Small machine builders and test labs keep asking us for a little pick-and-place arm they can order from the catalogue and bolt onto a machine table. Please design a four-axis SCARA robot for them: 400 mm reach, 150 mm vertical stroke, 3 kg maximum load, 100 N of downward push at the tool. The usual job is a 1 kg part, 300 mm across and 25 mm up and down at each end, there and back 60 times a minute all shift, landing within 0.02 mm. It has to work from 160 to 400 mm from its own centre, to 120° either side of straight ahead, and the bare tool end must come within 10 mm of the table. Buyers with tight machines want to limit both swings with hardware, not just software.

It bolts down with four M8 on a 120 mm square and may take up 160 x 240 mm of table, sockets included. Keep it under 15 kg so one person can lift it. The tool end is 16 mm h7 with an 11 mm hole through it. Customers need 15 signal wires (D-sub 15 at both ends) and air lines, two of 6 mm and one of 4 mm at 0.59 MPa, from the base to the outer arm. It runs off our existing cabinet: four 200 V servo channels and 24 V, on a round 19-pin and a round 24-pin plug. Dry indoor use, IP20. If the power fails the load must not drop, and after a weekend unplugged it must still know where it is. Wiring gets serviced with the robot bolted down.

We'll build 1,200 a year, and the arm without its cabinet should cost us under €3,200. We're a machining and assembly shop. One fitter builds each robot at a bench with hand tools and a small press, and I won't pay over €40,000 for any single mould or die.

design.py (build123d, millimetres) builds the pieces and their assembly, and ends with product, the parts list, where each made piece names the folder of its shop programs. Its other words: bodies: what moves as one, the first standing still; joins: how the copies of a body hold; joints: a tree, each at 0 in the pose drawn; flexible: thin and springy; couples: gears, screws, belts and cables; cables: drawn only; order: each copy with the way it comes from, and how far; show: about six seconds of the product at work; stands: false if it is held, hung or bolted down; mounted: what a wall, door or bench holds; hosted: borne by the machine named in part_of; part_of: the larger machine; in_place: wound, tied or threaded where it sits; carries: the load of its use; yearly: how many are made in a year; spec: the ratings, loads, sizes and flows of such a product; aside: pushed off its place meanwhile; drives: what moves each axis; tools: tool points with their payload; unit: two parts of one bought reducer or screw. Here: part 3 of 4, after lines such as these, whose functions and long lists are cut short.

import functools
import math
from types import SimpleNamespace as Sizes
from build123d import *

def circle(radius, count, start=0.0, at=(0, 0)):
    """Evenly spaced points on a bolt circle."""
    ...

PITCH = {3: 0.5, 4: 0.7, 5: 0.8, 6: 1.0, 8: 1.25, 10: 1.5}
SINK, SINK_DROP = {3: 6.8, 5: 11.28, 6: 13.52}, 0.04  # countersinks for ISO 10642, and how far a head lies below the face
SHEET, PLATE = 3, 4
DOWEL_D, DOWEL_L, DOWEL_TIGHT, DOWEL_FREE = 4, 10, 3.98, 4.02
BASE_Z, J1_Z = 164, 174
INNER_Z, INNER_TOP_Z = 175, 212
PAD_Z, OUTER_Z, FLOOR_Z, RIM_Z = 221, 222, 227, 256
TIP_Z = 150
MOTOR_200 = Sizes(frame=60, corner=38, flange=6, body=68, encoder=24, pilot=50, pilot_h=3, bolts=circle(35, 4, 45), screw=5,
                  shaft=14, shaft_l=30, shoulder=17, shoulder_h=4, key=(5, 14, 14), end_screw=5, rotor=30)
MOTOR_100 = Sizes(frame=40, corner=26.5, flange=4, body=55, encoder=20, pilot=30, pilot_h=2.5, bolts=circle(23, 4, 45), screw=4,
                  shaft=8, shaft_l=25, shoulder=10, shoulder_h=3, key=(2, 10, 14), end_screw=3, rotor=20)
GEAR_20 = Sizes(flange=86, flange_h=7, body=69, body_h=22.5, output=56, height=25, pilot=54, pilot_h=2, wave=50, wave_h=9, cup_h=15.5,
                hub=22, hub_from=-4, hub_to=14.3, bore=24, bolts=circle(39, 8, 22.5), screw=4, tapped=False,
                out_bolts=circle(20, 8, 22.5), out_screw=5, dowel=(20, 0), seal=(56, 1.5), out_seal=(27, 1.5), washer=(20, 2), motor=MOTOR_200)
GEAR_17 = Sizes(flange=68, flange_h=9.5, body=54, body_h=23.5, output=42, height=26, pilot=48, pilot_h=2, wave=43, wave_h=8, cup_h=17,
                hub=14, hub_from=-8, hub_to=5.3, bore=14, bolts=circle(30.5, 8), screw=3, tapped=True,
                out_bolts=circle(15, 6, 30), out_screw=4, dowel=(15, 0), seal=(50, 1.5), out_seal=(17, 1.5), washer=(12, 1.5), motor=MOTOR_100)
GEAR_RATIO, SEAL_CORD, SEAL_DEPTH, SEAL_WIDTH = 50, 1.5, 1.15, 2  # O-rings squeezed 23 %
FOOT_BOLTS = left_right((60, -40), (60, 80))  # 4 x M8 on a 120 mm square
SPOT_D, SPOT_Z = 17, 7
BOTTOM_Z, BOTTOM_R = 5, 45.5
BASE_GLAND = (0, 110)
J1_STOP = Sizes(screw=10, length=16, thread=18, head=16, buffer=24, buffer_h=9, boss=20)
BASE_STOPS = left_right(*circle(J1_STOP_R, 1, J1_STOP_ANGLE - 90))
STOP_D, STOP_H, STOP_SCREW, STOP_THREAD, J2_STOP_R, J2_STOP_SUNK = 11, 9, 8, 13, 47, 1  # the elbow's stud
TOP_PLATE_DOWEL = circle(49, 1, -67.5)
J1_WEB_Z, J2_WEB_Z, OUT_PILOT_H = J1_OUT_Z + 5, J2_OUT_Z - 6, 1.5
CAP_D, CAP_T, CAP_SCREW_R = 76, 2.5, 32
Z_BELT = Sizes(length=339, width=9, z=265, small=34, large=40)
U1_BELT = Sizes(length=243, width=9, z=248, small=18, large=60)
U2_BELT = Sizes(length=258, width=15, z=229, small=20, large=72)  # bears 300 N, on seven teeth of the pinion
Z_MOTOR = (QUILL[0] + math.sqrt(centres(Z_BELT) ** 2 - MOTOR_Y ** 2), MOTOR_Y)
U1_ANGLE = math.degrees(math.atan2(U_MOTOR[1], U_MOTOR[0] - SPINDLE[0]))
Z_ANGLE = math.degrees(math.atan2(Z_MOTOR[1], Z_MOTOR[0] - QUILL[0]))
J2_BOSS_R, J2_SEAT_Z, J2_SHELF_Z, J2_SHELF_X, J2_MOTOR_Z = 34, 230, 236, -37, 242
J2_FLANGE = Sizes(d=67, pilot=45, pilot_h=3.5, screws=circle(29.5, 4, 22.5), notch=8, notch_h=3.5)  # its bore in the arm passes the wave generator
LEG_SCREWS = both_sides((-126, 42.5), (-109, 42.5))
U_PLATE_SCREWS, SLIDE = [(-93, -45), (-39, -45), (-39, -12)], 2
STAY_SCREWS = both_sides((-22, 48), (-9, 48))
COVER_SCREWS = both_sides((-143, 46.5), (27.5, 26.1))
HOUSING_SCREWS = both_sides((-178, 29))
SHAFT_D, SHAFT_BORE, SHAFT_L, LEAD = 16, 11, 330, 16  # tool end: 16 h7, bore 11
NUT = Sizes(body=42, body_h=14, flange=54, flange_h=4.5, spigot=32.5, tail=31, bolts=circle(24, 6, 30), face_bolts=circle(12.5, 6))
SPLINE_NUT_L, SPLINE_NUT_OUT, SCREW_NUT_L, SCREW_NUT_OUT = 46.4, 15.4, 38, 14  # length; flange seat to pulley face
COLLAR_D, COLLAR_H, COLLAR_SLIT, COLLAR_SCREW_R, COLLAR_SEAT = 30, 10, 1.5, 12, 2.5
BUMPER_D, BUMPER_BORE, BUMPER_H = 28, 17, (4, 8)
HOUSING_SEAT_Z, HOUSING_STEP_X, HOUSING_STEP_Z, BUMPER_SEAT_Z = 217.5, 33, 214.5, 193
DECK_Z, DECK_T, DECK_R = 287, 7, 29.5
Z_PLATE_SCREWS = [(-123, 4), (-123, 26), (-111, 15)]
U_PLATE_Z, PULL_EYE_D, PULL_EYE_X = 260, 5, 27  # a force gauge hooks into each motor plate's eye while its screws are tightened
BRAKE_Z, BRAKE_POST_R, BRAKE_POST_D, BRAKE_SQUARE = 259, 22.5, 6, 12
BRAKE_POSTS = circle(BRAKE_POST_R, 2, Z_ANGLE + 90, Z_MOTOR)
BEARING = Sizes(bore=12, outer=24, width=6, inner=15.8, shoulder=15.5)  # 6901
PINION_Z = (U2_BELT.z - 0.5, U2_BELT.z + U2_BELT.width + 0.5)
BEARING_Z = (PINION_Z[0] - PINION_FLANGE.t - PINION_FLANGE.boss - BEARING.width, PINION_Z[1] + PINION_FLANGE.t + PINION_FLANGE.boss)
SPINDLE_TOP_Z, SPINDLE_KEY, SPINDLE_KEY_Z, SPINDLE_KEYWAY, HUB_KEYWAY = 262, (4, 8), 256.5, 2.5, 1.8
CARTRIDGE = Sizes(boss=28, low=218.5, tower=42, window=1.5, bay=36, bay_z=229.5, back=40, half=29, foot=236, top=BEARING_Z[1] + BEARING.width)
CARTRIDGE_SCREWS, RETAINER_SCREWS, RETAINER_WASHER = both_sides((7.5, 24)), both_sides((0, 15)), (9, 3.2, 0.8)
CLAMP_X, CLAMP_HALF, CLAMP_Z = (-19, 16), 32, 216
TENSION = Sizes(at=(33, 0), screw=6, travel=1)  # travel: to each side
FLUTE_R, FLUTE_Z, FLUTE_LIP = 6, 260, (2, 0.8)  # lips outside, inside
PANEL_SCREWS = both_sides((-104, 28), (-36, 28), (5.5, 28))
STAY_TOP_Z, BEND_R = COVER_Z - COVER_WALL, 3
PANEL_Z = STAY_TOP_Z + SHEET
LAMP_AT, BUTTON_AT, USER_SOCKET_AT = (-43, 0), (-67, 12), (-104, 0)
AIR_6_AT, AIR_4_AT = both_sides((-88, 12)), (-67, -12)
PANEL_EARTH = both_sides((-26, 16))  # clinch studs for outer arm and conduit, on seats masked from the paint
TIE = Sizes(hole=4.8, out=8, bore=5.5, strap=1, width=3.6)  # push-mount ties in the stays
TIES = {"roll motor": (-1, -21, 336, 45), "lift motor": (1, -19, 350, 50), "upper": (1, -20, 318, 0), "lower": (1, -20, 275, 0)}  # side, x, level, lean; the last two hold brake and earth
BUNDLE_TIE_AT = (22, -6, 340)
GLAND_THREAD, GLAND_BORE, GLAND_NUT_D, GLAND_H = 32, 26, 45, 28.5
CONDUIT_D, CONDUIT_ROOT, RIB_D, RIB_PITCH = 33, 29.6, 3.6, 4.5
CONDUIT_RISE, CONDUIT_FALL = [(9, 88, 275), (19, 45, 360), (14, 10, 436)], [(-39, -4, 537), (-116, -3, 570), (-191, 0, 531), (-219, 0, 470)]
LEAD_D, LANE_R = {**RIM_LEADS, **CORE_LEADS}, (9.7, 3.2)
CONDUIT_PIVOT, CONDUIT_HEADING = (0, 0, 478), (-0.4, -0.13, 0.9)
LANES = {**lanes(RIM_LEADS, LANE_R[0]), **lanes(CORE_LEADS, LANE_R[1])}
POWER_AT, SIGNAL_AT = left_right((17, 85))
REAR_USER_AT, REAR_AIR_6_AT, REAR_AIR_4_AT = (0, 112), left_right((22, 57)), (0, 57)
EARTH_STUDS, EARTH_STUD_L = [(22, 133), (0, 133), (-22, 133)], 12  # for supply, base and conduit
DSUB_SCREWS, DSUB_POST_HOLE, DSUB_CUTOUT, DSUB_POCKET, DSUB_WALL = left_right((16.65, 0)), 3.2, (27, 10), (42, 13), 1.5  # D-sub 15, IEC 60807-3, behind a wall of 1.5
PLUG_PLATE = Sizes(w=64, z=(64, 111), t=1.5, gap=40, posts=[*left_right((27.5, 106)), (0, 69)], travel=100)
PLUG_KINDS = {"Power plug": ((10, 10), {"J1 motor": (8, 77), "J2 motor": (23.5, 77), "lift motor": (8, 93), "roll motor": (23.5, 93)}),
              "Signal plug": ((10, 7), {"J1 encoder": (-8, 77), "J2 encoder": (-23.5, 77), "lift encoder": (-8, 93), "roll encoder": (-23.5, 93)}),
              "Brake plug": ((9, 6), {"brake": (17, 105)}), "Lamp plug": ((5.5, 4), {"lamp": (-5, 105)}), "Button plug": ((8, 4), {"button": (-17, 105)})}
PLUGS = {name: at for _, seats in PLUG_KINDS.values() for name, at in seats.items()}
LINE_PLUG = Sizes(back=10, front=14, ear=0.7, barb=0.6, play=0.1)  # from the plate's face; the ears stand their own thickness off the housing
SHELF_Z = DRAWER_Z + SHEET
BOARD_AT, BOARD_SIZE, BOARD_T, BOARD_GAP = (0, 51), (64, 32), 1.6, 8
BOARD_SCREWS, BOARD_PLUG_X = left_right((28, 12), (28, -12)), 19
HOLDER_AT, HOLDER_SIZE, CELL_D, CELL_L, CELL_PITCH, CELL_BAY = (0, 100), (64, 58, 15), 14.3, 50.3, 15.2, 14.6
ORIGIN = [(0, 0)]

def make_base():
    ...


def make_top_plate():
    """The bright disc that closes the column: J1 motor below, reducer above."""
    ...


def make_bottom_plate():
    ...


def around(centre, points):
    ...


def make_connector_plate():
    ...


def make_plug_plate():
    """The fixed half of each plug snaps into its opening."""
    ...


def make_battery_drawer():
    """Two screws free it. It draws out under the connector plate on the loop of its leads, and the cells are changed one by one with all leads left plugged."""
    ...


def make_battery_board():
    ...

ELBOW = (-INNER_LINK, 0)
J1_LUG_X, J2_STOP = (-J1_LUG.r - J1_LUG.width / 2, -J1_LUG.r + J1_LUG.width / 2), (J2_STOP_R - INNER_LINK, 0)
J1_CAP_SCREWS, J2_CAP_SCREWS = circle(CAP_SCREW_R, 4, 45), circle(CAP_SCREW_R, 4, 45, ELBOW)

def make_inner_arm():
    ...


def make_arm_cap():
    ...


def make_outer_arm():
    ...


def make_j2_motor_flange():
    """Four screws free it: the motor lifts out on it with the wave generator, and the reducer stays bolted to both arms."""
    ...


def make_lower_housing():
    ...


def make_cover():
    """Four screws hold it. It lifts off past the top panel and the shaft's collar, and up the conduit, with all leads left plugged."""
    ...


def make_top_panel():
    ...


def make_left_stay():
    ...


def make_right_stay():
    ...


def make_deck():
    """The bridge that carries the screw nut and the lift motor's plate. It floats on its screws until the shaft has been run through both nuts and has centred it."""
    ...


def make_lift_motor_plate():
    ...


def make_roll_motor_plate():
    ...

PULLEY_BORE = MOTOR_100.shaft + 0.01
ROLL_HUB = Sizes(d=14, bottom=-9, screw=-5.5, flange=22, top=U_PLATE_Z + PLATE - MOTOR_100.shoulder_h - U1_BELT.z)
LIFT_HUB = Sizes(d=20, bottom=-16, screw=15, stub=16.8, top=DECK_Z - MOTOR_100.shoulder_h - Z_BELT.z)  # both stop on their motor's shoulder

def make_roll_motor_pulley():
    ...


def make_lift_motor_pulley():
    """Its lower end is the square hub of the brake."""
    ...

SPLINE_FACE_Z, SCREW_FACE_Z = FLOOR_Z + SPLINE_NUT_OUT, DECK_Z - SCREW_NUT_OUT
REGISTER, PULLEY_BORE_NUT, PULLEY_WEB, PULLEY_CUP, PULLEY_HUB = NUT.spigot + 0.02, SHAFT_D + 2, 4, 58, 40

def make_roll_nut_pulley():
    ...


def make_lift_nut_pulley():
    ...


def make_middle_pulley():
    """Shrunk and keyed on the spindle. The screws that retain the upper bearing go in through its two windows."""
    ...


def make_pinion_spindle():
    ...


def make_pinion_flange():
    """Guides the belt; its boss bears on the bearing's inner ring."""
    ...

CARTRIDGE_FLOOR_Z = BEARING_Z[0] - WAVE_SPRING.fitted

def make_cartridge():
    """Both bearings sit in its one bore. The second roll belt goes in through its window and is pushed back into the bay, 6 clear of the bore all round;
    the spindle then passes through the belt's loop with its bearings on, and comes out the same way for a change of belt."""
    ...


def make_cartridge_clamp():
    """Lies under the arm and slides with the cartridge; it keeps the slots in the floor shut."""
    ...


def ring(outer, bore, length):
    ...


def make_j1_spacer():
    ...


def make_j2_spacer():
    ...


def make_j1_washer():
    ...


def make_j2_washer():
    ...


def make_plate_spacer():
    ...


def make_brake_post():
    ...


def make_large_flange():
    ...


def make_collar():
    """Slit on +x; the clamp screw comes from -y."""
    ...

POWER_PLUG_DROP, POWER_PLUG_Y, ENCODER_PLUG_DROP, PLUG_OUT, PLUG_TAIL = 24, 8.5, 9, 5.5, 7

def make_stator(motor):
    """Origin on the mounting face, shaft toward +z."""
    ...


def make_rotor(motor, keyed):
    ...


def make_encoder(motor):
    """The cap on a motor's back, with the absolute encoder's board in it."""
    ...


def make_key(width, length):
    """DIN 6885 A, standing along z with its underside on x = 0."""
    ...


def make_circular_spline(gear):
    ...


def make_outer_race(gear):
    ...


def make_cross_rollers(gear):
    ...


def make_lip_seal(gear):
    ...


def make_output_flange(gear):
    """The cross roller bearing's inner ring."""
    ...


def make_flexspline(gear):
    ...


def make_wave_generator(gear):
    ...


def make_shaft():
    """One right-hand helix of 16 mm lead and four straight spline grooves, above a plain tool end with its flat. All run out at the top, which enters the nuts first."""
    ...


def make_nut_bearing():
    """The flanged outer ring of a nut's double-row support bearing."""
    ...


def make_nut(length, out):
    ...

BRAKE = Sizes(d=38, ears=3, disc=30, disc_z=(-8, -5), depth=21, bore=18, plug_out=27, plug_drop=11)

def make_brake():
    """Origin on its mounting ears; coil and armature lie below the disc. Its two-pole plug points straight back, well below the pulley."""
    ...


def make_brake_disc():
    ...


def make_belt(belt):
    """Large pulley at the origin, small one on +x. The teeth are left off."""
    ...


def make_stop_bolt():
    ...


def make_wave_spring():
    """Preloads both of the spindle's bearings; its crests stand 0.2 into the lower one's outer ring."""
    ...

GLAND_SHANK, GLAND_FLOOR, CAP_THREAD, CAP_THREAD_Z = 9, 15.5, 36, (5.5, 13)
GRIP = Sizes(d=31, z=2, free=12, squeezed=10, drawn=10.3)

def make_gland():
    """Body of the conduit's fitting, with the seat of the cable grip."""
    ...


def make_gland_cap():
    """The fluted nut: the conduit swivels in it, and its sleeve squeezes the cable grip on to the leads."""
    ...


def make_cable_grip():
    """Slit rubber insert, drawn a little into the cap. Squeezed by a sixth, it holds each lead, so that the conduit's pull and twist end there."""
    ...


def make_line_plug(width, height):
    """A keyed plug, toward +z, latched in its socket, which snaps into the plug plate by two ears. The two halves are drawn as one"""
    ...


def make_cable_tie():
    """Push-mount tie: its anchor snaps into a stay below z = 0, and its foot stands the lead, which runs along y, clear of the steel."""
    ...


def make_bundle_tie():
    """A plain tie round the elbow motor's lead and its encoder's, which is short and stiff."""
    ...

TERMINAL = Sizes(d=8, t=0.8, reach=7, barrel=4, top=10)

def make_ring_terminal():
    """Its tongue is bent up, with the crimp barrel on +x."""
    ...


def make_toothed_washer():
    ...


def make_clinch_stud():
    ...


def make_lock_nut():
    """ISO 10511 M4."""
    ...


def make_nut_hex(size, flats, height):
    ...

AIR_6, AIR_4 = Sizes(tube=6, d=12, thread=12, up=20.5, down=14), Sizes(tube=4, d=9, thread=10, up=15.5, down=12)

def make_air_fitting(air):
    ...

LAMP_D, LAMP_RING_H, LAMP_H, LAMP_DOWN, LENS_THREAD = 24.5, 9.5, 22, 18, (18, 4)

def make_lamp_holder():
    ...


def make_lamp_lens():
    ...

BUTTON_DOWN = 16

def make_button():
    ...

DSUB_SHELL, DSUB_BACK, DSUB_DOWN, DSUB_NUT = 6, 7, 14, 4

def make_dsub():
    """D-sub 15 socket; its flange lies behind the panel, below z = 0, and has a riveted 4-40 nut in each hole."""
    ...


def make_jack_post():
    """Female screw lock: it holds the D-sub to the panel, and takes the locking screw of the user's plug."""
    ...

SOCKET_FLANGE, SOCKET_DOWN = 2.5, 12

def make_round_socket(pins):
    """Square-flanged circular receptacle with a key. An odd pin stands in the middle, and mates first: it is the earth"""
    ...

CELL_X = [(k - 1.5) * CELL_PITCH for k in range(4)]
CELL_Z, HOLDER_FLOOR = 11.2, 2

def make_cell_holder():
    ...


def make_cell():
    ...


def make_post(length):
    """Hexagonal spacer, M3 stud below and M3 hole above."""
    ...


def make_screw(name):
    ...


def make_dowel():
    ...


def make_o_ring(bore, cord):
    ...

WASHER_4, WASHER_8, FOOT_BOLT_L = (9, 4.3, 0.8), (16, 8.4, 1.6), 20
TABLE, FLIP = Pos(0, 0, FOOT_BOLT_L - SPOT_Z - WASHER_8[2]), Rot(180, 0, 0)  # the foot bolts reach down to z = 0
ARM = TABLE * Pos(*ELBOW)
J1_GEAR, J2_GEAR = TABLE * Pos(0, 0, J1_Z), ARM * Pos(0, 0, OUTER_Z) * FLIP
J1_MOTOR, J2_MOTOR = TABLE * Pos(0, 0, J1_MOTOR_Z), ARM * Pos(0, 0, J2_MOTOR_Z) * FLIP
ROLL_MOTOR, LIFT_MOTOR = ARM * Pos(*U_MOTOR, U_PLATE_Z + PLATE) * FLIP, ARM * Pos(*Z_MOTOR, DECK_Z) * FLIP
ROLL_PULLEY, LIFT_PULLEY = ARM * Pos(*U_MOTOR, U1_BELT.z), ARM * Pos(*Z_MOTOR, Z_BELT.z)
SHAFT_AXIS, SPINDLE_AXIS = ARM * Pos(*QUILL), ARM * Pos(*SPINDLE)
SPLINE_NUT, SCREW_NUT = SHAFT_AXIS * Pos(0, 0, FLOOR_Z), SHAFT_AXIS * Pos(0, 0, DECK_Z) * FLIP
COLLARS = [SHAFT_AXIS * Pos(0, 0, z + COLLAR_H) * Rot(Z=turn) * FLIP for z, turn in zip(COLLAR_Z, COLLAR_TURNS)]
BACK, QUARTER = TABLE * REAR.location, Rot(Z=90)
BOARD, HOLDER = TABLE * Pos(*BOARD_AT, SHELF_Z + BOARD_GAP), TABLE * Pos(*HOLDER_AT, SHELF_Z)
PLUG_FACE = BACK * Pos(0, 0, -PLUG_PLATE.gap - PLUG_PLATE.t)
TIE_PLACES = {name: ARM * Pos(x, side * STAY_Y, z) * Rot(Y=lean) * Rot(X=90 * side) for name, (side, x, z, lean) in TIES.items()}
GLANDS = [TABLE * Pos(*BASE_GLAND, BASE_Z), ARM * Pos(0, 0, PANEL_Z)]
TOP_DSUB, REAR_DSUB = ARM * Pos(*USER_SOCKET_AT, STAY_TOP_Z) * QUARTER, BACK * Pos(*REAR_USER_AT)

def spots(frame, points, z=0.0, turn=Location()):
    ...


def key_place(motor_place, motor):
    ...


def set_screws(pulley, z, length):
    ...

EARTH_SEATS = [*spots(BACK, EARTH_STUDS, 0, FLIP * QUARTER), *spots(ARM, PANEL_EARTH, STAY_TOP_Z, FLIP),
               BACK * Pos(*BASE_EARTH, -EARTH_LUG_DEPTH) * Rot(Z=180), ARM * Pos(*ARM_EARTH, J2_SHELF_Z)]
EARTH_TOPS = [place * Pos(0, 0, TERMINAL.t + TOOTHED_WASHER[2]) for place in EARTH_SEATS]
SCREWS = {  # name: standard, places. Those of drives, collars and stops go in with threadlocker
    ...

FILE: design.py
    "J1 cap screw": ("ISO10642 M3x8", spots(TABLE, J1_CAP_SCREWS, INNER_TOP_Z - SINK_DROP)),
    "J2 cap screw": ("ISO10642 M3x8", spots(TABLE, J2_CAP_SCREWS, INNER_Z + SINK_DROP, FLIP)),
    "J2 output screw": ("ISO4762 M4x12", spots(ARM, GEAR_17.out_bolts, J2_WEB_Z, FLIP)),
    "J2 shaft screw": ("ISO4762 M3x8", spots(J2_GEAR, ORIGIN, GEAR_17.hub_to + GEAR_17.washer[1])),
    "J2 reducer screw": ("ISO4762 M3x16", spots(ARM, GEAR_17.bolts, J2_SEAT_Z)),
    "J2 flange screw": ("ISO4762 M3x18", spots(ARM, J2_FLANGE.screws, J2_MOTOR_Z)),
    "J2 motor screw": ("ISO4762 M4x10", spots(J2_MOTOR, MOTOR_100.bolts, -MOTOR_100.flange, FLIP)),
    "Lift motor screw": ("ISO4762 M4x8", spots(LIFT_MOTOR, MOTOR_100.bolts, -MOTOR_100.flange, FLIP)),
    "Roll motor screw": ("ISO4762 M4x8", spots(ROLL_MOTOR, MOTOR_100.bolts, -MOTOR_100.flange, FLIP)),
    "Lift set screw": ("ISO4026 M3x6", set_screws(LIFT_PULLEY, LIFT_HUB.screw, 6)),
    "Roll set screw": ("ISO4026 M3x4", set_screws(ROLL_PULLEY, ROLL_HUB.screw, 4)),
    "Brake screw": ("ISO4762 M3x30", spots(ARM, BRAKE_POSTS, BRAKE_Z - BRAKE.ears, FLIP)),
    "Lift plate screw": ("ISO4762 M4x12", spots(ARM, Z_PLATE_SCREWS, DECK_Z + DECK_T + WASHER_4[2])),
    "Roll plate screw": ("ISO4762 M4x16", spots(ARM, U_PLATE_SCREWS, U_PLATE_Z + PLATE + WASHER_4[2])),
    "Deck screw": ("ISO4762 M4x45", spots(ARM, LEG_SCREWS, DECK_Z + DECK_T)),
    "Spline nut screw": ("ISO4762 M3x10", spots(SPLINE_NUT, NUT.bolts, NUT.flange_h)),
    "Screw nut screw": ("ISO4762 M3x10", spots(SCREW_NUT, NUT.bolts, NUT.flange_h)),
    "Roll pulley screw": ("ISO4762 M3x10", spots(SHAFT_AXIS, NUT.face_bolts, SPLINE_FACE_Z + PULLEY_WEB)),
    "Lift pulley screw": ("ISO4762 M3x14", spots(SHAFT_AXIS, NUT.face_bolts, Z_BELT.z - 1, FLIP)),
    "Cartridge screw": ("ISO10642 M5x20", spots(SPINDLE_AXIS, CARTRIDGE_SCREWS, CLAMP_Z + SINK_DROP, FLIP)),
    "Tension screw": (f"ISO10642 M{TENSION.screw}x14", spots(SPINDLE_AXIS, [TENSION.at], OUTER_Z + SINK_DROP, FLIP)),
    "Retainer screw": ("ISO7380 M3x6", spots(SPINDLE_AXIS, RETAINER_SCREWS, CARTRIDGE.top + RETAINER_WASHER[2])),
    "Housing screw": ("ISO4762 M4x8", spots(ARM, HOUSING_SCREWS, HOUSING_SEAT_Z, FLIP)),
    "Collar screw": ("ISO4762 M3x8", [place * Pos(COLLAR_SCREW_R, -COLLAR_SEAT, COLLAR_H / 2) * Rot(90, 0, 0) for place in COLLARS]),
    "Stay screw": ("ISO4762 M4x10", spots(ARM, STAY_SCREWS, RIM_Z + SHEET)),
    "Cover screw": ("ISO7045 M4x12", spots(ARM, COVER_SCREWS, FLUTE_Z)),
    "Panel screw": ("ISO7380 M4x12", spots(ARM, PANEL_SCREWS, PANEL_Z)),
}


def screws(name):
    standard, places = SCREWS[name]
    return [place * make_screw(standard) for place in places]


def each(places, piece):
    return [place * piece for place in places]


def line_plugs(kind):
    size, seats = PLUG_KINDS[kind]
    return each(spots(PLUG_FACE, seats.values(), 0, Rot(0, 180, 0)), make_line_plug(*size))


if __name__ == "__main__":
    small_stator, small_encoder, flatted_rotor = make_stator(MOTOR_100), make_encoder(MOTOR_100), make_rotor(MOTOR_100, False)
    air_6_places = spots(BACK, REAR_AIR_6_AT, SHEET) + spots(ARM, AIR_6_AT, PANEL_Z, QUARTER)
    air_4_places = spots(BACK, [REAR_AIR_4_AT], SHEET) + spots(ARM, [AIR_4_AT], PANEL_Z, QUARTER)
    behind = Pos(0, 0, -SHEET) * FLIP

    bearings = [SPINDLE_AXIS * Pos(0, 0, z) for z in BEARING_Z]
    assembly = Compound(children=[
        TABLE * make_base(),  # Base-1
        *each(spots(TABLE, FOOT_BOLTS, SPOT_Z), ring(*WASHER_8)),  # Foot washer
        TABLE * Pos(0, 0, BOTTOM_Z - SHEET) * make_bottom_plate(),  # Bottom plate-1
        TABLE * make_battery_drawer(),  # Battery drawer-1
        HOLDER * make_cell_holder(),  # Cell holder-1
        *each([HOLDER * Pos(x, CELL_L / 2, CELL_Z) * Rot(90, 0, 0) for x in CELL_X], make_cell()),  # Cell
        BACK * make_connector_plate(),  # Connector plate-1
        BACK * Pos(*POWER_AT, SHEET) * make_round_socket(19),  # Power socket-1
        BACK * Pos(*SIGNAL_AT, SHEET) * make_round_socket(24),  # Signal socket-1
        *each([REAR_DSUB, TOP_DSUB], make_dsub()),  # User socket
        *each(spots(REAR_DSUB, DSUB_SCREWS, DSUB_WALL) + spots(TOP_DSUB, DSUB_SCREWS, DSUB_WALL), make_jack_post()),  # Jack post
        *each(air_6_places[::2], make_air_fitting(AIR_6)),  # White air fitting
        *each(air_6_places[1::2], make_air_fitting(AIR_6)),  # Black air fitting
        *each(air_4_places, make_air_fitting(AIR_4)),  # Small air fitting
        *each([place * behind for place in air_6_places + spots(ARM, [BUTTON_AT], PANEL_Z, QUARTER)], make_nut_hex(12, 18, 6)),  # Panel nut M12
        *each([place * behind for place in air_4_places], make_nut_hex(10, 16, 5)),  # Panel nut M10
        *each(spots(BACK, EARTH_STUDS, SHEET, FLIP) + spots(ARM, PANEL_EARTH, PANEL_Z, FLIP), make_clinch_stud()),  # Earth stud
        *each(EARTH_SEATS, make_ring_terminal()),  # Earth terminal
        *each([place * Pos(0, 0, TERMINAL.t) for place in EARTH_SEATS], make_toothed_washer()),  # Toothed washer
        *each(EARTH_TOPS[:5], make_nut_hex(4, 7, 3.2)),  # Earth nut
        *each(spots(BACK, PLUG_PLATE.posts, 0, FLIP), make_post(PLUG_PLATE.gap)),  # Plug plate post
        PLUG_FACE * make_plug_plate(),  # Plug plate-1
        *line_plugs("Power plug"),  # Power plug
        *line_plugs("Signal plug"),  # Signal plug
        *line_plugs("Brake plug"),  # Brake plug
        *line_plugs("Lamp plug"),  # Lamp plug
        *line_plugs("Button plug"),  # Button plug
        *each(spots(TABLE, around(BOARD_AT, BOARD_SCREWS), SHELF_Z), make_post(BOARD_GAP)),  # Board post
        BOARD * make_battery_board(),  # Battery board-1
        *each(GLANDS, make_gland()),  # Conduit gland
        *each(GLANDS, make_gland_cap()),  # Gland cap
        *each([place * Pos(0, 0, GRIP.z + GRIP.drawn / 2) * Rot(0, turn, 0) for place, turn in zip(GLANDS, (0, 180))], make_cable_grip()),  # Cable grip
        *each(spots(TABLE, BASE_STOPS, BASE_Z), ring(J1_STOP.buffer, J1_STOP.head - 0.4, J1_STOP.buffer_h)),  # Stop buffer
        TABLE * Pos(*J2_STOP, INNER_TOP_Z - J2_STOP_SUNK) * make_stop_bolt(),  # Stop bolt-1
        *each([*spots(TABLE, TOP_PLATE_DOWEL, BASE_Z - 6), *spots(J1_GEAR, [GEAR_20.dowel], GEAR_20.height - DOWEL_L / 2),
               *spots(J2_GEAR, [GEAR_17.dowel], GEAR_17.height - DOWEL_L / 2)], make_dowel()),  # Dowel
        TABLE * make_top_plate(),  # Top plate-1
        J1_MOTOR * QUARTER * make_stator(MOTOR_200),  # J1 stator-1
        J1_MOTOR * QUARTER * make_encoder(MOTOR_200),  # J1 encoder-1
        J1_MOTOR * Pos(0, 0, SEAL_DEPTH / 2) * make_o_ring(MOTOR_200.pilot, SEAL_CORD),  # J1 motor O-ring-1
        J1_MOTOR * make_rotor(MOTOR_200, True),  # J1 rotor-1
        key_place(J1_MOTOR, MOTOR_200) * make_key(*MOTOR_200.key[:2]),  # J1 key-1
        J1_MOTOR * Pos(0, 0, MOTOR_200.shoulder_h) * make_j1_spacer(),  # J1 spacer-1
        J1_GEAR * Pos(0, 0, GEAR_20.hub_to) * make_j1_washer(),  # J1 washer-1
        J1_GEAR * make_wave_generator(GEAR_20),  # J1 wave generator-1
        J1_GEAR * make_circular_spline(GEAR_20),  # J1 circular spline-1
        J1_GEAR * make_flexspline(GEAR_20),  # J1 flexspline-1
        J1_GEAR * make_outer_race(GEAR_20),  # J1 bearing outer ring-1
        J1_GEAR * make_cross_rollers(GEAR_20),  # J1 cross rollers-1
        J1_GEAR * make_lip_seal(GEAR_20),  # J1 lip seal-1
        J1_GEAR * make_output_flange(GEAR_20),  # J1 output flange-1
        J1_GEAR * Pos(0, 0, SEAL_DEPTH / 2) * make_o_ring(*GEAR_20.seal),  # J1 flange O-ring-1
        J1_GEAR * Pos(0, 0, GEAR_20.height - SEAL_DEPTH / 2) * make_o_ring(*GEAR_20.out_seal),  # J1 output O-ring-1
        TABLE * make_inner_arm(),  # Inner arm-1
        *each([TABLE * Pos(0, 0, INNER_TOP_Z - CAP_T), ARM * Pos(0, 0, INNER_Z + CAP_T) * FLIP], make_arm_cap()),  # Arm cap
        ARM * make_outer_arm(),  # Outer arm-1
        ARM * make_j2_motor_flange(),  # J2 motor flange-1
        ARM * Pos(0, 0, J2_SEAT_Z - SEAL_DEPTH / 2) * make_o_ring(J2_FLANGE.pilot, SEAL_CORD),  # J2 spigot O-ring-1
        J2_MOTOR * small_stator,  # J2 stator-1
        J2_MOTOR * small_encoder,  # J2 encoder-1
        J2_MOTOR * Pos(0, 0, SEAL_DEPTH / 2) * make_o_ring(MOTOR_100.pilot, SEAL_CORD),  # J2 motor O-ring-1
        J2_MOTOR * make_rotor(MOTOR_100, True),  # J2 rotor-1
        key_place(J2_MOTOR, MOTOR_100) * make_key(*MOTOR_100.key[:2]),  # J2 key-1
        J2_MOTOR * Pos(0, 0, MOTOR_100.shoulder_h) * make_j2_spacer(),  # J2 spacer-1
        J2_GEAR * Pos(0, 0, GEAR_17.hub_to) * make_j2_washer(),  # J2 washer-1
        J2_GEAR * make_wave_generator(GEAR_17),  # J2 wave generator-1
        J2_GEAR * make_circular_spline(GEAR_17),  # J2 circular spline-1
        J2_GEAR * make_flexspline(GEAR_17),  # J2 flexspline-1
        J2_GEAR * make_outer_race(GEAR_17),  # J2 bearing outer ring-1
        J2_GEAR * make_cross_rollers(GEAR_17),  # J2 cross rollers-1
        J2_GEAR * make_lip_seal(GEAR_17),  # J2 lip seal-1
        J2_GEAR * make_output_flange(GEAR_17),  # J2 output flange-1
        J2_GEAR * Pos(0, 0, SEAL_DEPTH / 2) * make_o_ring(*GEAR_17.seal),  # J2 flange O-ring-1
        J2_GEAR * Pos(0, 0, GEAR_17.height - SEAL_DEPTH / 2) * make_o_ring(*GEAR_17.out_seal),  # J2 output O-ring-1
        SHAFT_AXIS * Pos(0, 0, TIP_Z) * make_shaft(),  # Shaft-1
        *each([SPLINE_NUT, SCREW_NUT], make_nut_bearing()),  # Nut bearing
        SPLINE_NUT * make_nut(SPLINE_NUT_L, SPLINE_NUT_OUT),  # Spline nut-1
        SCREW_NUT * make_nut(SCREW_NUT_L, SCREW_NUT_OUT),  # Screw nut-1
        *each(COLLARS, make_collar()),  # Stop collar
        SHAFT_AXIS * Pos(0, 0, BUMPER_SEAT_Z - BUMPER_H[0]) * ring(BUMPER_D, BUMPER_BORE, BUMPER_H[0]),  # Lower bumper-1
        SHAFT_AXIS * Pos(0, 0, SCREW_FACE_Z + SCREW_NUT_L) * ring(BUMPER_D, BUMPER_BORE, BUMPER_H[1]),  # Upper bumper-1
        SHAFT_AXIS * make_lower_housing(),  # Lower housing-1
        SHAFT_AXIS * Pos(0, 0, U2_BELT.z) * make_roll_nut_pulley(),  # Roll nut pulley-1
        SHAFT_AXIS * Pos(0, 0, U2_BELT.z) * make_belt(U2_BELT),  # Second roll belt-1
        SPINDLE_AXIS * make_cartridge(),  # Bearing cartridge-1
        SPINDLE_AXIS * make_cartridge_clamp(),  # Cartridge clamp-1
        SPINDLE_AXIS * Pos(0, 0, CARTRIDGE_FLOOR_Z) * make_wave_spring(),  # Wave spring-1
        *each(bearings, ring(BEARING.outer, BEARING.inner + 0.1, BEARING.width)),  # Bearing outer ring
        *each(bearings, ring(BEARING.inner, BEARING.bore, BEARING.width)),  # Bearing inner ring
        *each(spots(SPINDLE_AXIS, RETAINER_SCREWS, CARTRIDGE.top), ring(*RETAINER_WASHER)),  # Retainer washer
        SPINDLE_AXIS * make_pinion_spindle(),  # Pinion spindle-1
        *each([SPINDLE_AXIS * Pos(0, 0, PINION_Z[0]) * FLIP, SPINDLE_AXIS * Pos(0, 0, PINION_Z[1])], make_pinion_flange()),  # Pinion flange
        SPINDLE_AXIS * Pos(BEARING.bore / 2 - SPINDLE_KEYWAY, 0, SPINDLE_KEY_Z) * make_key(*SPINDLE_KEY),  # Spindle key-1
        SPINDLE_AXIS * make_middle_pulley(),  # Middle pulley-1
        SPINDLE_AXIS * Pos(0, 0, U1_BELT.z) * Rot(Z=U1_ANGLE) * make_belt(U1_BELT),  # First roll belt-1
        *each(spots(ARM, U_PLATE_SCREWS, RIM_Z), make_plate_spacer()),  # Plate spacer
        ARM * Pos(0, 0, U_PLATE_Z) * make_roll_motor_plate(),  # Roll motor plate-1
        *each([ROLL_MOTOR, LIFT_MOTOR], small_stator),  # Belt motor stator
        *each([ROLL_MOTOR, LIFT_MOTOR], small_encoder),  # Belt motor encoder
        *each([ROLL_MOTOR * Rot(Z=-90), LIFT_MOTOR * Rot(Z=-90)], flatted_rotor),  # Belt motor rotor
        ROLL_PULLEY * make_roll_motor_pulley(),  # Roll motor pulley-1
        ARM * make_deck(),  # Deck-1
        SHAFT_AXIS * Pos(0, 0, Z_BELT.z) * make_lift_nut_pulley(),  # Lift nut pulley-1
        SHAFT_AXIS * Pos(0, 0, Z_BELT.z) * Rot(Z=Z_ANGLE) * make_belt(Z_BELT),  # Lift belt-1
        ARM * Pos(0, 0, DECK_Z - PLATE) * make_lift_motor_plate(),  # Lift motor plate-1
        LIFT_PULLEY * make_lift_motor_pulley(),  # Lift motor pulley-1
        *each([LIFT_PULLEY * Pos(0, 0, z) for z in (-2, Z_BELT.width + 1)], make_large_flange()),  # Large flange
        *each(spots(ARM, BRAKE_POSTS, BRAKE_Z), make_brake_post()),  # Brake post
        ARM * Pos(*Z_MOTOR, BRAKE_Z) * Rot(Z=Z_ANGLE) * make_brake(),  # Brake body-1
        ARM * Pos(*Z_MOTOR, BRAKE_Z) * make_brake_disc(),  # Brake disc-1
        *each(spots(ARM, U_PLATE_SCREWS, U_PLATE_Z + PLATE) + spots(ARM, Z_PLATE_SCREWS, DECK_Z + DECK_T), ring(*WASHER_4)),  # Slot washer
        ARM * make_left_stay(),  # Left stay-1
        ARM * make_right_stay(),  # Right stay-1
        *each(TIE_PLACES.values(), make_cable_tie()),  # Cable tie
        ARM * Pos(*BUNDLE_TIE_AT) * make_bundle_tie(),  # Bundle tie-1
        ARM * make_cover(),  # Cover-1
        ARM * Pos(0, 0, STAY_TOP_Z) * make_top_panel(),  # Top panel-1
        *each(spots(ARM, PANEL_SCREWS, STAY_TOP_Z - SHEET, FLIP), make_lock_nut()),  # Panel lock nut
        ARM * Pos(0, 0, STAY_TOP_Z) * FLIP * make_nut_hex(GLAND_THREAD, 38, 6),  # Gland nut-1
        ARM * Pos(*LAMP_AT, PANEL_Z) * make_lamp_holder(),  # Lamp holder-1
        ARM * Pos(*LAMP_AT, PANEL_Z) * make_lamp_lens(),  # Lamp lens-1
        ARM * Pos(*LAMP_AT, STAY_TOP_Z) * FLIP * QUARTER * make_nut_hex(16, 24, 8),  # Lamp nut-1
        ARM * Pos(*BUTTON_AT, PANEL_Z) * make_button(),  # Brake release button-1
        *screws("Foot bolt"),  # Foot bolt
        *screws("Bottom plate screw"),  # Bottom plate screw
        *screws("Holder screw"),  # Holder screw
        *screws("Connector plate screw"),  # Connector plate screw
        *screws("Socket screw"),  # Socket screw
        *screws("Plug plate screw"),  # Plug plate screw
        *screws("Drawer screw"),  # Drawer screw
        *screws("Board screw"),  # Board screw
        *screws("Base stop screw"),  # Base stop screw
        *screws("Base earth screw"),  # Base earth screw
        *screws("Arm earth screw"),  # Arm earth screw
        *screws("Top plate screw"),  # Top plate screw
        *screws("J1 motor screw"),  # J1 motor screw
        *screws("J1 reducer screw"),  # J1 reducer screw
        *screws("J1 shaft screw"),  # J1 shaft screw
        *screws("J1 output screw"),  # J1 output screw
        *screws("J1 cap screw"),  # J1 cap screw
        *screws("J2 cap screw"),  # J2 cap screw
        *screws("J2 output screw"),  # J2 output screw
        *screws("J2 shaft screw"),  # J2 shaft screw
        *screws("J2 reducer screw"),  # J2 reducer screw
        *screws("J2 flange screw"),  # J2 flange screw
        *screws("J2 motor screw"),  # J2 motor screw
        *screws("Lift motor screw"),  # Lift motor screw
        *screws("Roll motor screw"),  # Roll motor screw
        *screws("Lift set screw"),  # Lift set screw
        *screws("Roll set screw"),  # Roll set screw
        *screws("Brake screw"),  # Brake screw
        *screws("Lift plate screw"),  # Lift plate screw
        *screws("Roll plate screw"),  # Roll plate screw
        *screws("Deck screw"),  # Deck screw
        *screws("Spline nut screw"),  # Spline nut screw
        *screws("Screw nut screw"),  # Screw nut screw
        *screws("Roll pulley screw"),  # Roll pulley screw
        *screws("Lift pulley screw"),  # Lift pulley screw
        *screws("Cartridge screw"),  # Cartridge screw
        *screws("Tension screw"),  # Tension screw
        *screws("Retainer screw"),  # Retainer screw
        *screws("Housing screw"),  # Housing screw
        *screws("Collar screw"),  # Collar screw
        *screws("Stay screw"),  # Stay screw
        *screws("Cover screw"),  # Cover screw
        *screws("Panel screw"),  # Panel screw
    ])


# ================================================================ cables
def run(d, finish, *points):
    """A cable through (body, point) or (body, point, direction); without one it heads from the point before to the next."""
    through = []
    for k, (body, at, *way) in enumerate(points):
        before, after = Vector(points[max(k - 1, 0)][1]), Vector(points[min(k + 1, len(points) - 1)][1])
        way = Vector(way[0]) if way else (Vector(at) - before).normalized() + (after - Vector(at)).normalized()
        through.append([body, [round(v, 1) for v in Vector(at)], [round(v, 3) for v in way.normalized()]])
    return {"d": d, "finish": finish, "through": through}


def point(place, x=0.0, y=0.0, z=0.0):
    return tuple((place * Pos(x, y, z)).position)


UP, DOWN, INWARD, OUTWARD = (0, 0, 1), (0, 0, -1), (0, -1, 0), (0, 1, 0)
# The conduit rises from the base and falls to the elbow's axis, and swivels in both glands.
ARCH = {"base": Edge.make_spline([(*BASE_GLAND, BASE_Z + GLAND_H), *CONDUIT_RISE, CONDUIT_PIVOT], [UP, CONDUIT_HEADING], scale=False),
        "inner arm": Edge.make_spline([CONDUIT_PIVOT, *CONDUIT_FALL, (*ELBOW, PANEL_Z + GLAND_H)], [CONDUIT_HEADING, DOWN], scale=False)}


def across_arch(body, share):
    """The conduit's section at that share of one half's length."""
    way = ARCH[body] % share
    return TABLE * Plane(ARCH[body] @ share, (way.Z, 0, -way.X), way).location


def along_arch(x=0.0, y=0.0, steps=8):
    sections = [(body, across_arch(body, (k + (body != "base")) / steps)) for body in ARCH for k in range(steps)]
    return [(body, point(section, x, y), tuple(Plane(section).z_dir)) for body, section in sections]


def conduit_ribs(body):
    """The annular ribs of one half, drawn as one close spiral."""
    count, radius = 4 * round(ARCH[body].length / RIB_PITCH), (CONDUIT_D - RIB_D) / 2
    places = [across_arch(body, k / count) * Rot(Z=90 * k) for k in range(count + 1)]
    return run(RIB_D, CONDUIT, *[(body, point(place, radius), tuple(Plane(place).y_dir)) for place in places])


def conduit_lane(name):
    """The way of one lead from under the base's gland, over the arch, to under the top panel."""
    x, y = LANES[name]
    return [*[in_base((BASE_GLAND[0] + x, BASE_GLAND[1] + y, BASE_Z + z), UP) for z in (-GLAND_SHANK - 1, GLAND_FLOOR)], *along_arch(x, y)[1:],
            *in_cover(((-x, y, PANEL_Z - GLAND_SHANK - 1), DOWN))]


def behind_plate(at, depth, dx=0.0, dy=0.0, way=INWARD):
    """The back of a socket or fitting on the connector plate."""
    return "base", point(BACK, at[0] + dx, at[1] + dy, SHEET - depth), way


def in_base(at, *way):
    return ("base", point(TABLE, *at), *way)


def in_cover(*points):
    return [("outer arm", point(ARM, *at), *way) for at, *way in points]


def power_plug(place, motor):
    return point(place, motor.frame / 2 + PLUG_OUT, POWER_PLUG_Y, -POWER_PLUG_DROP - PLUG_TAIL)


def encoder_plug(place, motor):
    return point(place, motor.frame / 2 - 1.5 + PLUG_OUT, 0, -motor.body - ENCODER_PLUG_DROP - PLUG_TAIL)


def earth_end(seat, way):
    """The barrel of an earth terminal; way is 1 where the lead leaves it, -1 where it arrives."""
    body, k = EARTH_POINTS[seat]
    return body, point(EARTH_SEATS[k], TERMINAL.reach + 1.4, 0, TERMINAL.top), tuple(Plane(EARTH_SEATS[k]).z_dir * way)


def plug_front(name):
    return "base", point(PLUG_FACE, *PLUGS[name], -LINE_PLUG.front), INWARD


def plug_back(name, dx=0.0):
    return "base", point(PLUG_FACE, PLUGS[name][0] + dx, PLUGS[name][1], LINE_PLUG.back), INWARD


def tied(tie, dx=0.0):
    """Down through a tie on a stay."""
    place = TIE_PLACES[tie]
    return "outer arm", point(place, dx, 0, TIE.out), tuple(Plane(place).y_dir * -TIES[tie][0])


def bundled(side):
    return "outer arm", point(ARM * Pos(*BUNDLE_TIE_AT), y=side * (LEAD_D["J2 motor"] + LEAD_D["J2 encoder"]) / 4), DOWN


def loop(name):
    return [in_base(at) for at in BASE_LOOPS[name]]


def bow(name):
    return in_cover(*[(at,) for at in COVER_BOWS[name]])


def lead(name, finish, *cover, start=None):
    """One lead of the conduit's harness: from its plug or other start in the base, through its loop and the conduit, to its end under the cover."""
    return run(LEAD_D[name], finish, start or plug_front(name), *loop(name), *conduit_lane(name), *bow(name), *cover)


def down_to(plug_end):
    return "outer arm", plug_end, DOWN


def up_to(at, z):
    return in_cover(((*at, z), UP))[0]


def pigtail(name, finish, d):
    """From a socket on the connector plate to a plug on the plug plate, which moves with it."""
    socket = POWER_AT if PLUGS[name][0] > 0 else SIGNAL_AT
    out = (Vector(PLUGS[name]) - Vector(socket)).normalized() * (6.5 if d > 4 else 9.5)
    return run(d, finish, behind_plate(socket, SOCKET_DOWN, out.X, out.Y), plug_back(name))


def cell_lead(radius=7.5):
    """From the cells to the board, in a bow that passes under the connector plate."""
    bend = [("base", point(BOARD, -BOARD_PLUG_X, radius * (1 + c), BOARD_T + 6 + radius * s), (0, -s, c)) for c, s in circle(1, 8)[2:5]]
    return run(2, BATTERY, ("base", point(HOLDER, -BOARD_PLUG_X, 2 - HOLDER_SIZE[1] / 2, HOLDER_SIZE[2]), (0, -1, 1)), *bend)


def back_up(k, name):
    """A pair from the battery board to two poles of an encoder's plug, by a loop under the shoulder's motor."""
    return run(2, BATTERY, ("base", point(BOARD, BOARD_PLUG_X, 4 * k - 6, BOARD_T + 6), UP), *loop(f"{name} back-up"), plug_back(name, 3.7 if PLUGS[name][0] > SIGNAL_AT[0] else -3.7))


POWER, SIGNAL, EARTH, AIR, CONDUIT, CONTROL, BATTERY = "orange rubber", "green rubber", "yellow rubber", "blue plastic", "black plastic", "black rubber", "red rubber"
EARTH_POINTS = {"supply": ("base", 0), "plate to base": ("base", 1), "plate to conduit": ("base", 2), "panel to arm": ("outer arm", 3), "panel": ("outer arm", 4),
                "base": ("base", 5), "arm": ("outer arm", 6)}
J1_POWER, J1_SIGNAL = power_plug(J1_MOTOR * QUARTER, MOTOR_200), encoder_plug(J1_MOTOR * QUARTER, MOTOR_200)
BRAKE_PLUG = point(ARM * Pos(*Z_MOTOR, BRAKE_Z), BRAKE.plug_out, 0, -BRAKE.plug_drop)
BRAKE_LANE, EARTH_LANE = (LEAD_D["brake"] - TIE.bore) / 2, (TIE.bore - LEAD_D["earth"]) / 2  # side by side in their ties

# Service loops in the base, as (x, y, height). All stay slack with the connector plate drawn out and stood on the table, or with the drawer right out
BASE_LOOPS = {
    "J1 motor": [(19, 37, 68), (15, 17, 51), (-10, 14, 44), (-27, 26, 62), (-24, 33, 84)],
    "J1 encoder": [(16, 56, 72), (27, 37, 66), (37, 0, 46), (24, -2, 25), (3, 14, 26)],
    "J2 motor": [(-28, 38, 86), (-24, 40, 118), (-15, 80, 127), (-12, 107, 135)],
    "J2 encoder": [(25, 39, 83), (37, 35, 113), (25, 93, 131), (14, 109, 140)],
    "lift motor": [(-4, 50, 95), (3, 41, 113), (6, 53, 132), (-7, 106, 129)],
    "lift encoder": [(-8, 43, 142), (20, 36, 152), (38, 61, 131), (24, 106, 128)],
    "roll motor": [(-32, 38, 128), (-11, 42, 149), (19, 65, 132), (2, 99, 127)],
    "roll encoder": [(24, 40, 93), (31, 30, 111), (35, 43, 128), (15, 97, 124)],
    "brake": [(2, 43, 128), (33, 90, 131), (5, 110, 133)],
    "lamp": [(-29, 43, 125), (8, 70, 145), (3, 101, 141)],
    "button": [(0, 44, 90), (-21, 49, 92), (-17, 70, 115)],
    "user": [(-5, 89, 121), (-8, 57, 136), (5, 39, 134), (24, 37, 122), (37, 55, 112), (33, 79, 115)],
    "white air": [(-29, 88, 58), (-33, 46, 85), (-1, 48, 113), (3, 110, 124)],
    "black air": [(23, 107, 55), (30, 81, 48), (37, 42, 57), (36, 36, 96)],
    "small air": [(-3, 90, 53), (-11, 50, 50), (13, 33, 75), (12, 54, 118)],
    "earth": [(36, 86, 115), (28, 66, 86), (9, 76, 108), (12, 109, 126)],
    "supply earth": [(-13, 106, 96)],
    "base earth": [(-11, 99, 123), (-13, 64, 116), (-32, 63, 115), (-39, 95, 115), (-33, 121, 113), (-21, 123, 120)],
    "J1 encoder back-up": [(7, 24, 58), (-16, 24, 60), (-23, 48, 47), (8, 88, 44), (12, 120, 62)],
    "lift encoder back-up": [(6, 43, 57), (-16, 44, 64), (-35, 52, 57), (-31, 97, 39), (-18, 118, 50)],
    "J2 encoder back-up": [(4, 50, 58), (-32, 69, 54), (-38, 95, 44), (-20, 121, 41), (11, 123, 55)],
    "roll encoder back-up": [(11, 51, 66), (-15, 57, 68), (-20, 64, 65), (-20, 101, 43), (21, 122, 69)],
}
# The ways of the leads under the cover, from the gland to their first tie or their end
COVER_BOWS = {
    "J2 motor": [(21, -8, 351)], "J2 encoder": [(-7, 0, 374)], "lift motor": [(3, 12, 372)], "lift encoder": [(-14, 11, 369)], "roll motor": [(5, -8, 364)], "roll encoder": [(-38, -20, 350)],
    "brake": [(3, 3, 366)], "earth": [(-11, -2, 360)], "arm earth": [(-15, 26, 332)], "lamp": [(-2, 4, 364), (-18, 4, 361)], "button": [(-7, 5, 373), (-40, 9, 363)],
    "user": [(-22, -15, 353), (-76, -7, 349), (-98, -1, 362)], "white air": [(-11, 10, 363), (-45, 1, 347), (-70, 1, 351)],
    "black air": [(-5, -9, 362), (-36, -7, 349)], "small air": [(-7, -17, 367), (-33, -20, 361)],
}

# Supply, all from the controller's cabinet through the two sockets on the base:
#   motor rail   200 V three-phase from one servo amplifier an axis; J1 1.6 A (4.8 peak), J2, J3, J4 0.9 A (2.7 peak); 4 x 0.5 mm2 with earth; power socket
#   brake rail   24 V 0.25 A from the brake output, 2 x 0.3 mm2; power socket. The release button signals the controller, which lifts the brake
#   lamp rail    24 V 20 mA, on while the motors are powered; signal socket
#   encoder rail 5 V 0.4 A and one RS-485 pair for each of the four encoders; signal socket
#   back-up rail 3.6 V 0.4 mA from four lithium cells through the battery board's diodes, 100 mA fuse and 100 ohm resistors, to two poles of each encoder's plug;
#                its 0.33 F capacitor keeps the counts for 6 minutes without cells
#   earth        1.5 mm2 from the power socket's middle pin to its stud on the connector plate, from two more studs to base and top panel, and from the panel's second stud to the outer arm;
#                the inner arm holds nothing live
#   user lines   15 x 0.2 mm2 in a 6.5 mm sheath, 24 V 1 A each, from D-sub to D-sub; air 0.59 MPa in two 6 mm tubes and one of 4 mm
# Motors, encoders, brake, lamp and button each have their own kind of plug on the plug plate, so that no rail can be put on another's load.
# The fuses of all other rails are in the cabinet. The emergency stop on the cabinet opens both contactors of the motor rail and the brake output, so that the lift's brake falls in.
# The conduit's harness is changed as a unit: each lead ends at both ends in a plug, terminal or push-in fitting, and these pass the glands' bores one after another.
CABLES = [
    run(CONDUIT_ROOT, CONDUIT, in_base((*BASE_GLAND, BASE_Z + GLAND_FLOOR), UP), *along_arch(), ("inner arm", point(ARM, z=PANEL_Z + GLAND_FLOOR), DOWN)),
    *[conduit_ribs(body) for body in ARCH],
    *[pigtail(name, POWER, 5) for name in PLUG_KINDS["Power plug"][1]],
    *[pigtail(name, SIGNAL, 4.5) for name in PLUG_KINDS["Signal plug"][1]],
    *[pigtail(name, CONTROL, LEAD_D[name]) for name in ("brake", "lamp", "button")],
    run(5, POWER, plug_front("J1 motor"), *loop("J1 motor"), ("base", J1_POWER, UP)),
    run(4.5, SIGNAL, plug_front("J1 encoder"), *loop("J1 encoder"), ("base", J1_SIGNAL, UP)),
    lead("J2 motor", POWER, bundled(-1), down_to(power_plug(J2_MOTOR, MOTOR_100))),
    lead("J2 encoder", SIGNAL, bundled(1), down_to(encoder_plug(J2_MOTOR, MOTOR_100))),
    lead("lift motor", POWER, tied("lift motor"), down_to(power_plug(LIFT_MOTOR, MOTOR_100))),
    lead("lift encoder", SIGNAL, ("outer arm", encoder_plug(LIFT_MOTOR, MOTOR_100), (-1, 0.5, -0.7))),
    lead("roll motor", POWER, tied("roll motor"), down_to(power_plug(ROLL_MOTOR, MOTOR_100))),
    lead("roll encoder", SIGNAL, down_to(encoder_plug(ROLL_MOTOR, MOTOR_100))),
    lead("brake", CONTROL, tied("upper", BRAKE_LANE), tied("lower", BRAKE_LANE), ("outer arm", BRAKE_PLUG, (-1, 0, 0))),
    lead("lamp", CONTROL, up_to(LAMP_AT, PANEL_Z - LAMP_DOWN)),
    lead("button", CONTROL, up_to(BUTTON_AT, PANEL_Z - BUTTON_DOWN)),
    lead("user", "grey rubber", up_to(USER_SOCKET_AT, STAY_TOP_Z - DSUB_DOWN), start=behind_plate(REAR_USER_AT, SHEET + DSUB_DOWN)),
    *[lead(name, AIR, up_to(top, PANEL_Z - air.down), start=behind_plate(rear, air.down))
      for name, air, rear, top in zip(("white air", "black air", "small air"), (AIR_6, AIR_6, AIR_4), (*REAR_AIR_6_AT, REAR_AIR_4_AT), (*AIR_6_AT, AIR_4_AT))],
    lead("earth", EARTH, earth_end("panel", -1), start=earth_end("plate to conduit", 1)),
    run(LEAD_D["earth"], EARTH, earth_end("panel to arm", 1), *bow("arm earth"), tied("upper", EARTH_LANE), tied("lower", EARTH_LANE), earth_end("arm", -1)),
    run(LEAD_D["earth"], EARTH, behind_plate(POWER_AT, SOCKET_DOWN, 9), *loop("supply earth"), earth_end("supply", -1)),
    run(LEAD_D["earth"], EARTH, earth_end("plate to base", 1), *loop("base earth"), earth_end("base", -1)),
    cell_lead(),
    *[back_up(k, name) for k, name in enumerate(("J1 encoder", "lift encoder", "J2 encoder", "roll encoder"))],
]


# ================================================================ product
def made(folder, material, finish):
    return {"folder": folder, "material": material, "finish": finish}


def bought(name, finish, grams, threads=(), material="steel"):
    return {"bought": name, "finish": finish, "material": material, "grams": grams, **({"threads": list(threads)} if threads else {})}


def thread(d, pitch, z0, z1, points=ORIGIN, male=False):
    return [{"male": male, "d": d, "pitch": pitch, "from": [x, y, z0], "to": [x, y, z1]} for x, y in points]


def servo(prefix, name, motor, grams, keyed=True):
    end = thread(motor.end_screw, PITCH[motor.end_screw], motor.shaft_l, motor.shaft_l - 2.4 * motor.end_screw) * keyed
    return {f"{prefix} stator": bought(name, "black paint", grams[0]), f"{prefix} rotor": bought(name, "steel", grams[1], end),
            f"{prefix} encoder": bought(name, "dark red plastic", grams[2], material="PBT-GF30")}


def reducer(prefix, name, gear, grams):
    rim = thread(gear.screw, PITCH[gear.screw], 0, gear.flange_h, gear.bolts) * gear.tapped
    face = thread(gear.out_screw, PITCH[gear.out_screw], gear.height, gear.height - 8.5, gear.out_bolts)
    return {f"{prefix} {part}": bought(name, "black rubber" if part == "lip seal" else "polished steel", g, threads, "rubber NBR" if part == "lip seal" else "steel")
            for part, g, threads in zip(GEAR_PARTS, grams, ((), rim, (), (), (), (), face))}


def copies(name, *numbers):
    """The copies of that piece with these numbers; of a screw, all of them."""
    return [f"{name}-{k}" for k in numbers or range(1, len(SCREWS[name][1]) + 1 if name in SCREWS else 2)]


def all_of(*names):
    return [copy for name in names for copy in ([name] if name[-1].isdigit() and "-" in name[-3:] else copies(name))]


def put(names, way, travel, **more):
    return {"put": all_of(*[names] if isinstance(names, str) else names), "from": list(way), "travel": travel, **more}


def first(*names):
    return {"put": all_of(*names)}


def group(name, steps):
    return {"group": name, "steps": steps}


def fit(name, way, travel):
    return {"put": [f"@{name}"], "from": list(way), "travel": travel}


def hinge(name, on, moves, place, z, **more):
    return {"name": name, "type": "hinge", "on": on, "moves": moves, "at": list(point(place, z=z)), "axis": list(UP), **more}


def gear_parts(prefix):
    return [f"{prefix} {part}" for part in GEAR_PARTS]


def motor_parts(prefix, k=1):
    return [f"{prefix} {part}-{k}" for part in ("stator", "rotor", "encoder")]


GEAR_PARTS = ("wave generator", "circular spline", "flexspline", "bearing outer ring", "cross rollers", "lip seal", "output flange")
WHITE, CASTING, BAR, HARD_BAR = "#e2e2e4 paint", "aluminium A356", "aluminium 6061-T6", "aluminium 7075-T6"
SHEET_STEEL, TURNED_STEEL = "mild steel S235", "free-cutting steel 11SMnPb30"
QUILL_UNIT = "ball screw spline 1616, hollow shaft 16 x 330, with two rotary nuts"
NUT_THREADS = lambda out: thread(3, PITCH[3], out, out - 7.5, NUT.face_bolts)
BRAKE_UNIT = "spring-applied brake 24 V 6 W, 0.32 N m, for a 12 mm square hub"
ROLL_RATIO = U1_BELT.large / U1_BELT.small * U2_BELT.large / U2_BELT.small
LIFT_PER_TURN = LEAD * Z_BELT.small / Z_BELT.large
OUTSIDE_SCREWS = ("Bottom plate screw", "Connector plate screw", "Drawer screw", "Socket screw", "Top plate screw", "J1 cap screw", "J2 cap screw", "Cartridge screw",
                  "Tension screw", "Housing screw", "Cover screw", "Panel screw")
SET_SCREW_THREADS = [{"male": False, "d": 3, "pitch": PITCH[3], **{end: [x * d / 2, y * d / 2, ROLL_HUB.screw] for end, d in (("from", ROLL_HUB.d), ("to", PULLEY_BORE))}} for x, y in ((1, 0), (0, 1))]
AIR_FITTINGS = ("White air fitting", "Black air fitting", "Small air fitting")
LINE_PLUGS = [f"{kind}-{k + 1}" for kind, (_, seats) in PLUG_KINDS.items() for k in range(len(seats))]
X, FORWARD, BACKWARD = (1, 0, 0), (-1, 0, 0), (0, 1, 0)

product = {
    "name": "Four-axis SCARA robot, 400 mm reach",
    "yearly": 1200,
    "pieces": {
        "Base": made("base", CASTING, WHITE),
        "Bottom plate": made("bottom_plate", SHEET_STEEL, "zinc steel"),
        "Connector plate": made("connector_plate", SHEET_STEEL, "zinc steel"),
        "Plug plate": made("plug_plate", SHEET_STEEL, "zinc steel"),
        "Battery drawer": made("battery_drawer", SHEET_STEEL, "zinc steel"),
        "Battery board": made("battery_board", "FR4", "green plastic"),
        "Top plate": made("top_plate", BAR, "polished aluminium"),
        "Inner arm": made("inner_arm", CASTING, WHITE),
        "Arm cap": made("arm_cap", "aluminium 5052-H32", WHITE),
        "Outer arm": made("outer_arm", CASTING, WHITE),
        "Lower housing": made("lower_housing", CASTING, WHITE),
        "Cover": made("cover", "ABS V0", "#e2e2e4 plastic"),
        "Top panel": made("top_panel", SHEET_STEEL, WHITE),
        "Left stay": made("left_stay", SHEET_STEEL, "zinc steel"),
        "Right stay": made("right_stay", SHEET_STEEL, "zinc steel"),
        "Deck": made("deck", BAR, "aluminium"),
        "Lift motor plate": made("lift_motor_plate", "mild steel S235", "zinc steel"),
        "Roll motor plate": made("roll_motor_plate", "mild steel S235", "zinc steel"),
        "J2 motor flange": made("j2_motor_flange", BAR, "aluminium"),
        "Bearing cartridge": made("cartridge", BAR, "aluminium"),
        "Cartridge clamp": made("cartridge_clamp", BAR, WHITE),
        **{name: made(name.lower().replace(" ", "_"), HARD_BAR, "aluminium")
           for name in ("Pinion spindle", "Lift motor pulley", "Lift nut pulley", "Roll nut pulley", "Middle pulley", "Large flange")},
        "Brake post": made("brake_post", BAR, "aluminium"),
        **{name: made(name.lower().replace(" ", "_"), TURNED_STEEL, "blackened steel")
           for name in ("Pinion flange", "J1 spacer", "J2 spacer", "J1 washer", "J2 washer", "Plate spacer")},
        "Stop collar": made("collar", "stainless steel 303", "stainless steel"),
        **servo("J1", "AC servo motor 200 V 200 W, 0.64 N m, 60 mm flange, keyed shaft with oil seal, absolute encoder", MOTOR_200, (680, 210, 60)),
        **servo("J2", "AC servo motor 200 V 100 W, 0.32 N m, 40 mm flange, keyed shaft with oil seal, absolute encoder", MOTOR_100, (360, 90, 40)),
        **servo("Belt motor", "AC servo motor 200 V 100 W, 0.32 N m, 40 mm flange, shaft with flats, absolute encoder", MOTOR_100, (360, 90, 40), False),
        **reducer("J1", "strain wave reducer unit, size 20, 50:1, with cross roller bearing", GEAR_20, (110, 290, 18, 55, 11, 3, 135)),
        **reducer("J2", "strain wave reducer unit, size 17, 50:1, with cross roller bearing", GEAR_17, (65, 170, 16, 35, 8, 2, 75)),
        "Shaft": bought(QUILL_UNIT, "polished steel", 265),
        "Nut bearing": bought(QUILL_UNIT, "steel", 100),
        "Spline nut": bought(QUILL_UNIT, "steel", 200, NUT_THREADS(SPLINE_NUT_OUT)),
        "Screw nut": bought(QUILL_UNIT, "steel", 170, NUT_THREADS(SCREW_NUT_OUT)),
        "Brake body": bought(BRAKE_UNIT, "zinc steel", 130),
        "Brake disc": bought(BRAKE_UNIT, "dark grey plastic", 5, material="bakelite"),
        **{name: bought(f"timing belt {belt.length}-3GT-{belt.width}", "black rubber", 8, material="rubber CR")
           for name, belt in (("Lift belt", Z_BELT), ("First roll belt", U1_BELT), ("Second roll belt", U2_BELT))},
        "Roll motor pulley": bought(f"timing pulley 3GT, {U1_BELT.small} teeth, for a 9 mm belt, steel, flanged, bore 8", "blackened steel", 21, SET_SCREW_THREADS),
        "Bearing outer ring": {"bought": "BEARING 6901"},
        "Bearing inner ring": {"bought": "BEARING 6901"},
        "Wave spring": {**bought("wave spring washer for 24 mm bearings, 1.8 high when free, 50 N at 1", "blackened steel", 0.4, material="spring steel"), "flexible": True},
        "Retainer washer": bought("large washer ISO 7093 M3", "zinc steel", 0.4),
        **{name: bought(f"parallel key DIN 6885 A {w} x {w} x {length}", "steel", grams)
           for name, (w, length, *_), grams in (("J1 key", MOTOR_200.key, 2.5), ("J2 key", MOTOR_100.key, 0.3), ("Spindle key", SPINDLE_KEY, 0.9))},
        **{name: {"bought": "ORING {}x{}".format(*size)} for name, size in (("J1 flange O-ring", GEAR_20.seal), ("J1 output O-ring", GEAR_20.out_seal),
                                                                           ("J2 flange O-ring", GEAR_17.seal), ("J2 output O-ring", GEAR_17.out_seal),
                                                                           ("J1 motor O-ring", (MOTOR_200.pilot, SEAL_CORD)), ("J2 motor O-ring", (MOTOR_100.pilot, SEAL_CORD)),
                                                                           ("J2 spigot O-ring", (J2_FLANGE.pilot, SEAL_CORD)))},
        "Lower bumper": bought("urethane washer 28 x 17 x 4, 90 Shore A", "black rubber", 2, material="TPU"),
        "Upper bumper": bought("urethane washer 28 x 17 x 8, 90 Shore A", "black rubber", 4, material="TPU"),
        "Stop buffer": bought("urethane sleeve 24 x 16 x 9, 95 Shore A", "black rubber", 3, material="TPU"),
        "Stop bolt": bought("screw-in stop pin M8, class 10.9, head 11 x 9", WHITE, 11, thread(STOP_SCREW, PITCH[STOP_SCREW], 0, -STOP_THREAD, male=True)),
        "Conduit gland": bought("cable gland body M32 x 1.5 for a multi-hole insert", "black plastic", 14,
                                thread(GLAND_THREAD, 1.5, 0, -GLAND_SHANK, male=True) + thread(CAP_THREAD, 1.5, *CAP_THREAD_Z, male=True), "PA6"),
        "Gland cap": bought("pressure nut M36 x 1.5 with swivel socket for 33 mm corrugated conduit", "black plastic", 21, thread(CAP_THREAD, 1.5, *CAP_THREAD_Z), "PA6"),
        "Cable grip": bought(f"slit multi-hole insert for an M32 gland, {len(LANES)} leads, {GRIP.free} long when free", "black rubber", 8, material="rubber NBR"),
        "Gland nut": bought("lock nut M32 x 1.5", "black plastic", 5, thread(GLAND_THREAD, 1.5, 0, 6), "PA6"),
        **{name: bought(f"bulkhead push-in union for {air.tube} mm tube, {colour}", f"{colour} plastic", air.d, thread(air.thread, 1, 0, 3 - air.down, male=True), "PBT-GF30")
           for name, air, colour in zip(AIR_FITTINGS, (AIR_6, AIR_6, AIR_4), ("white", "black", "black"))},
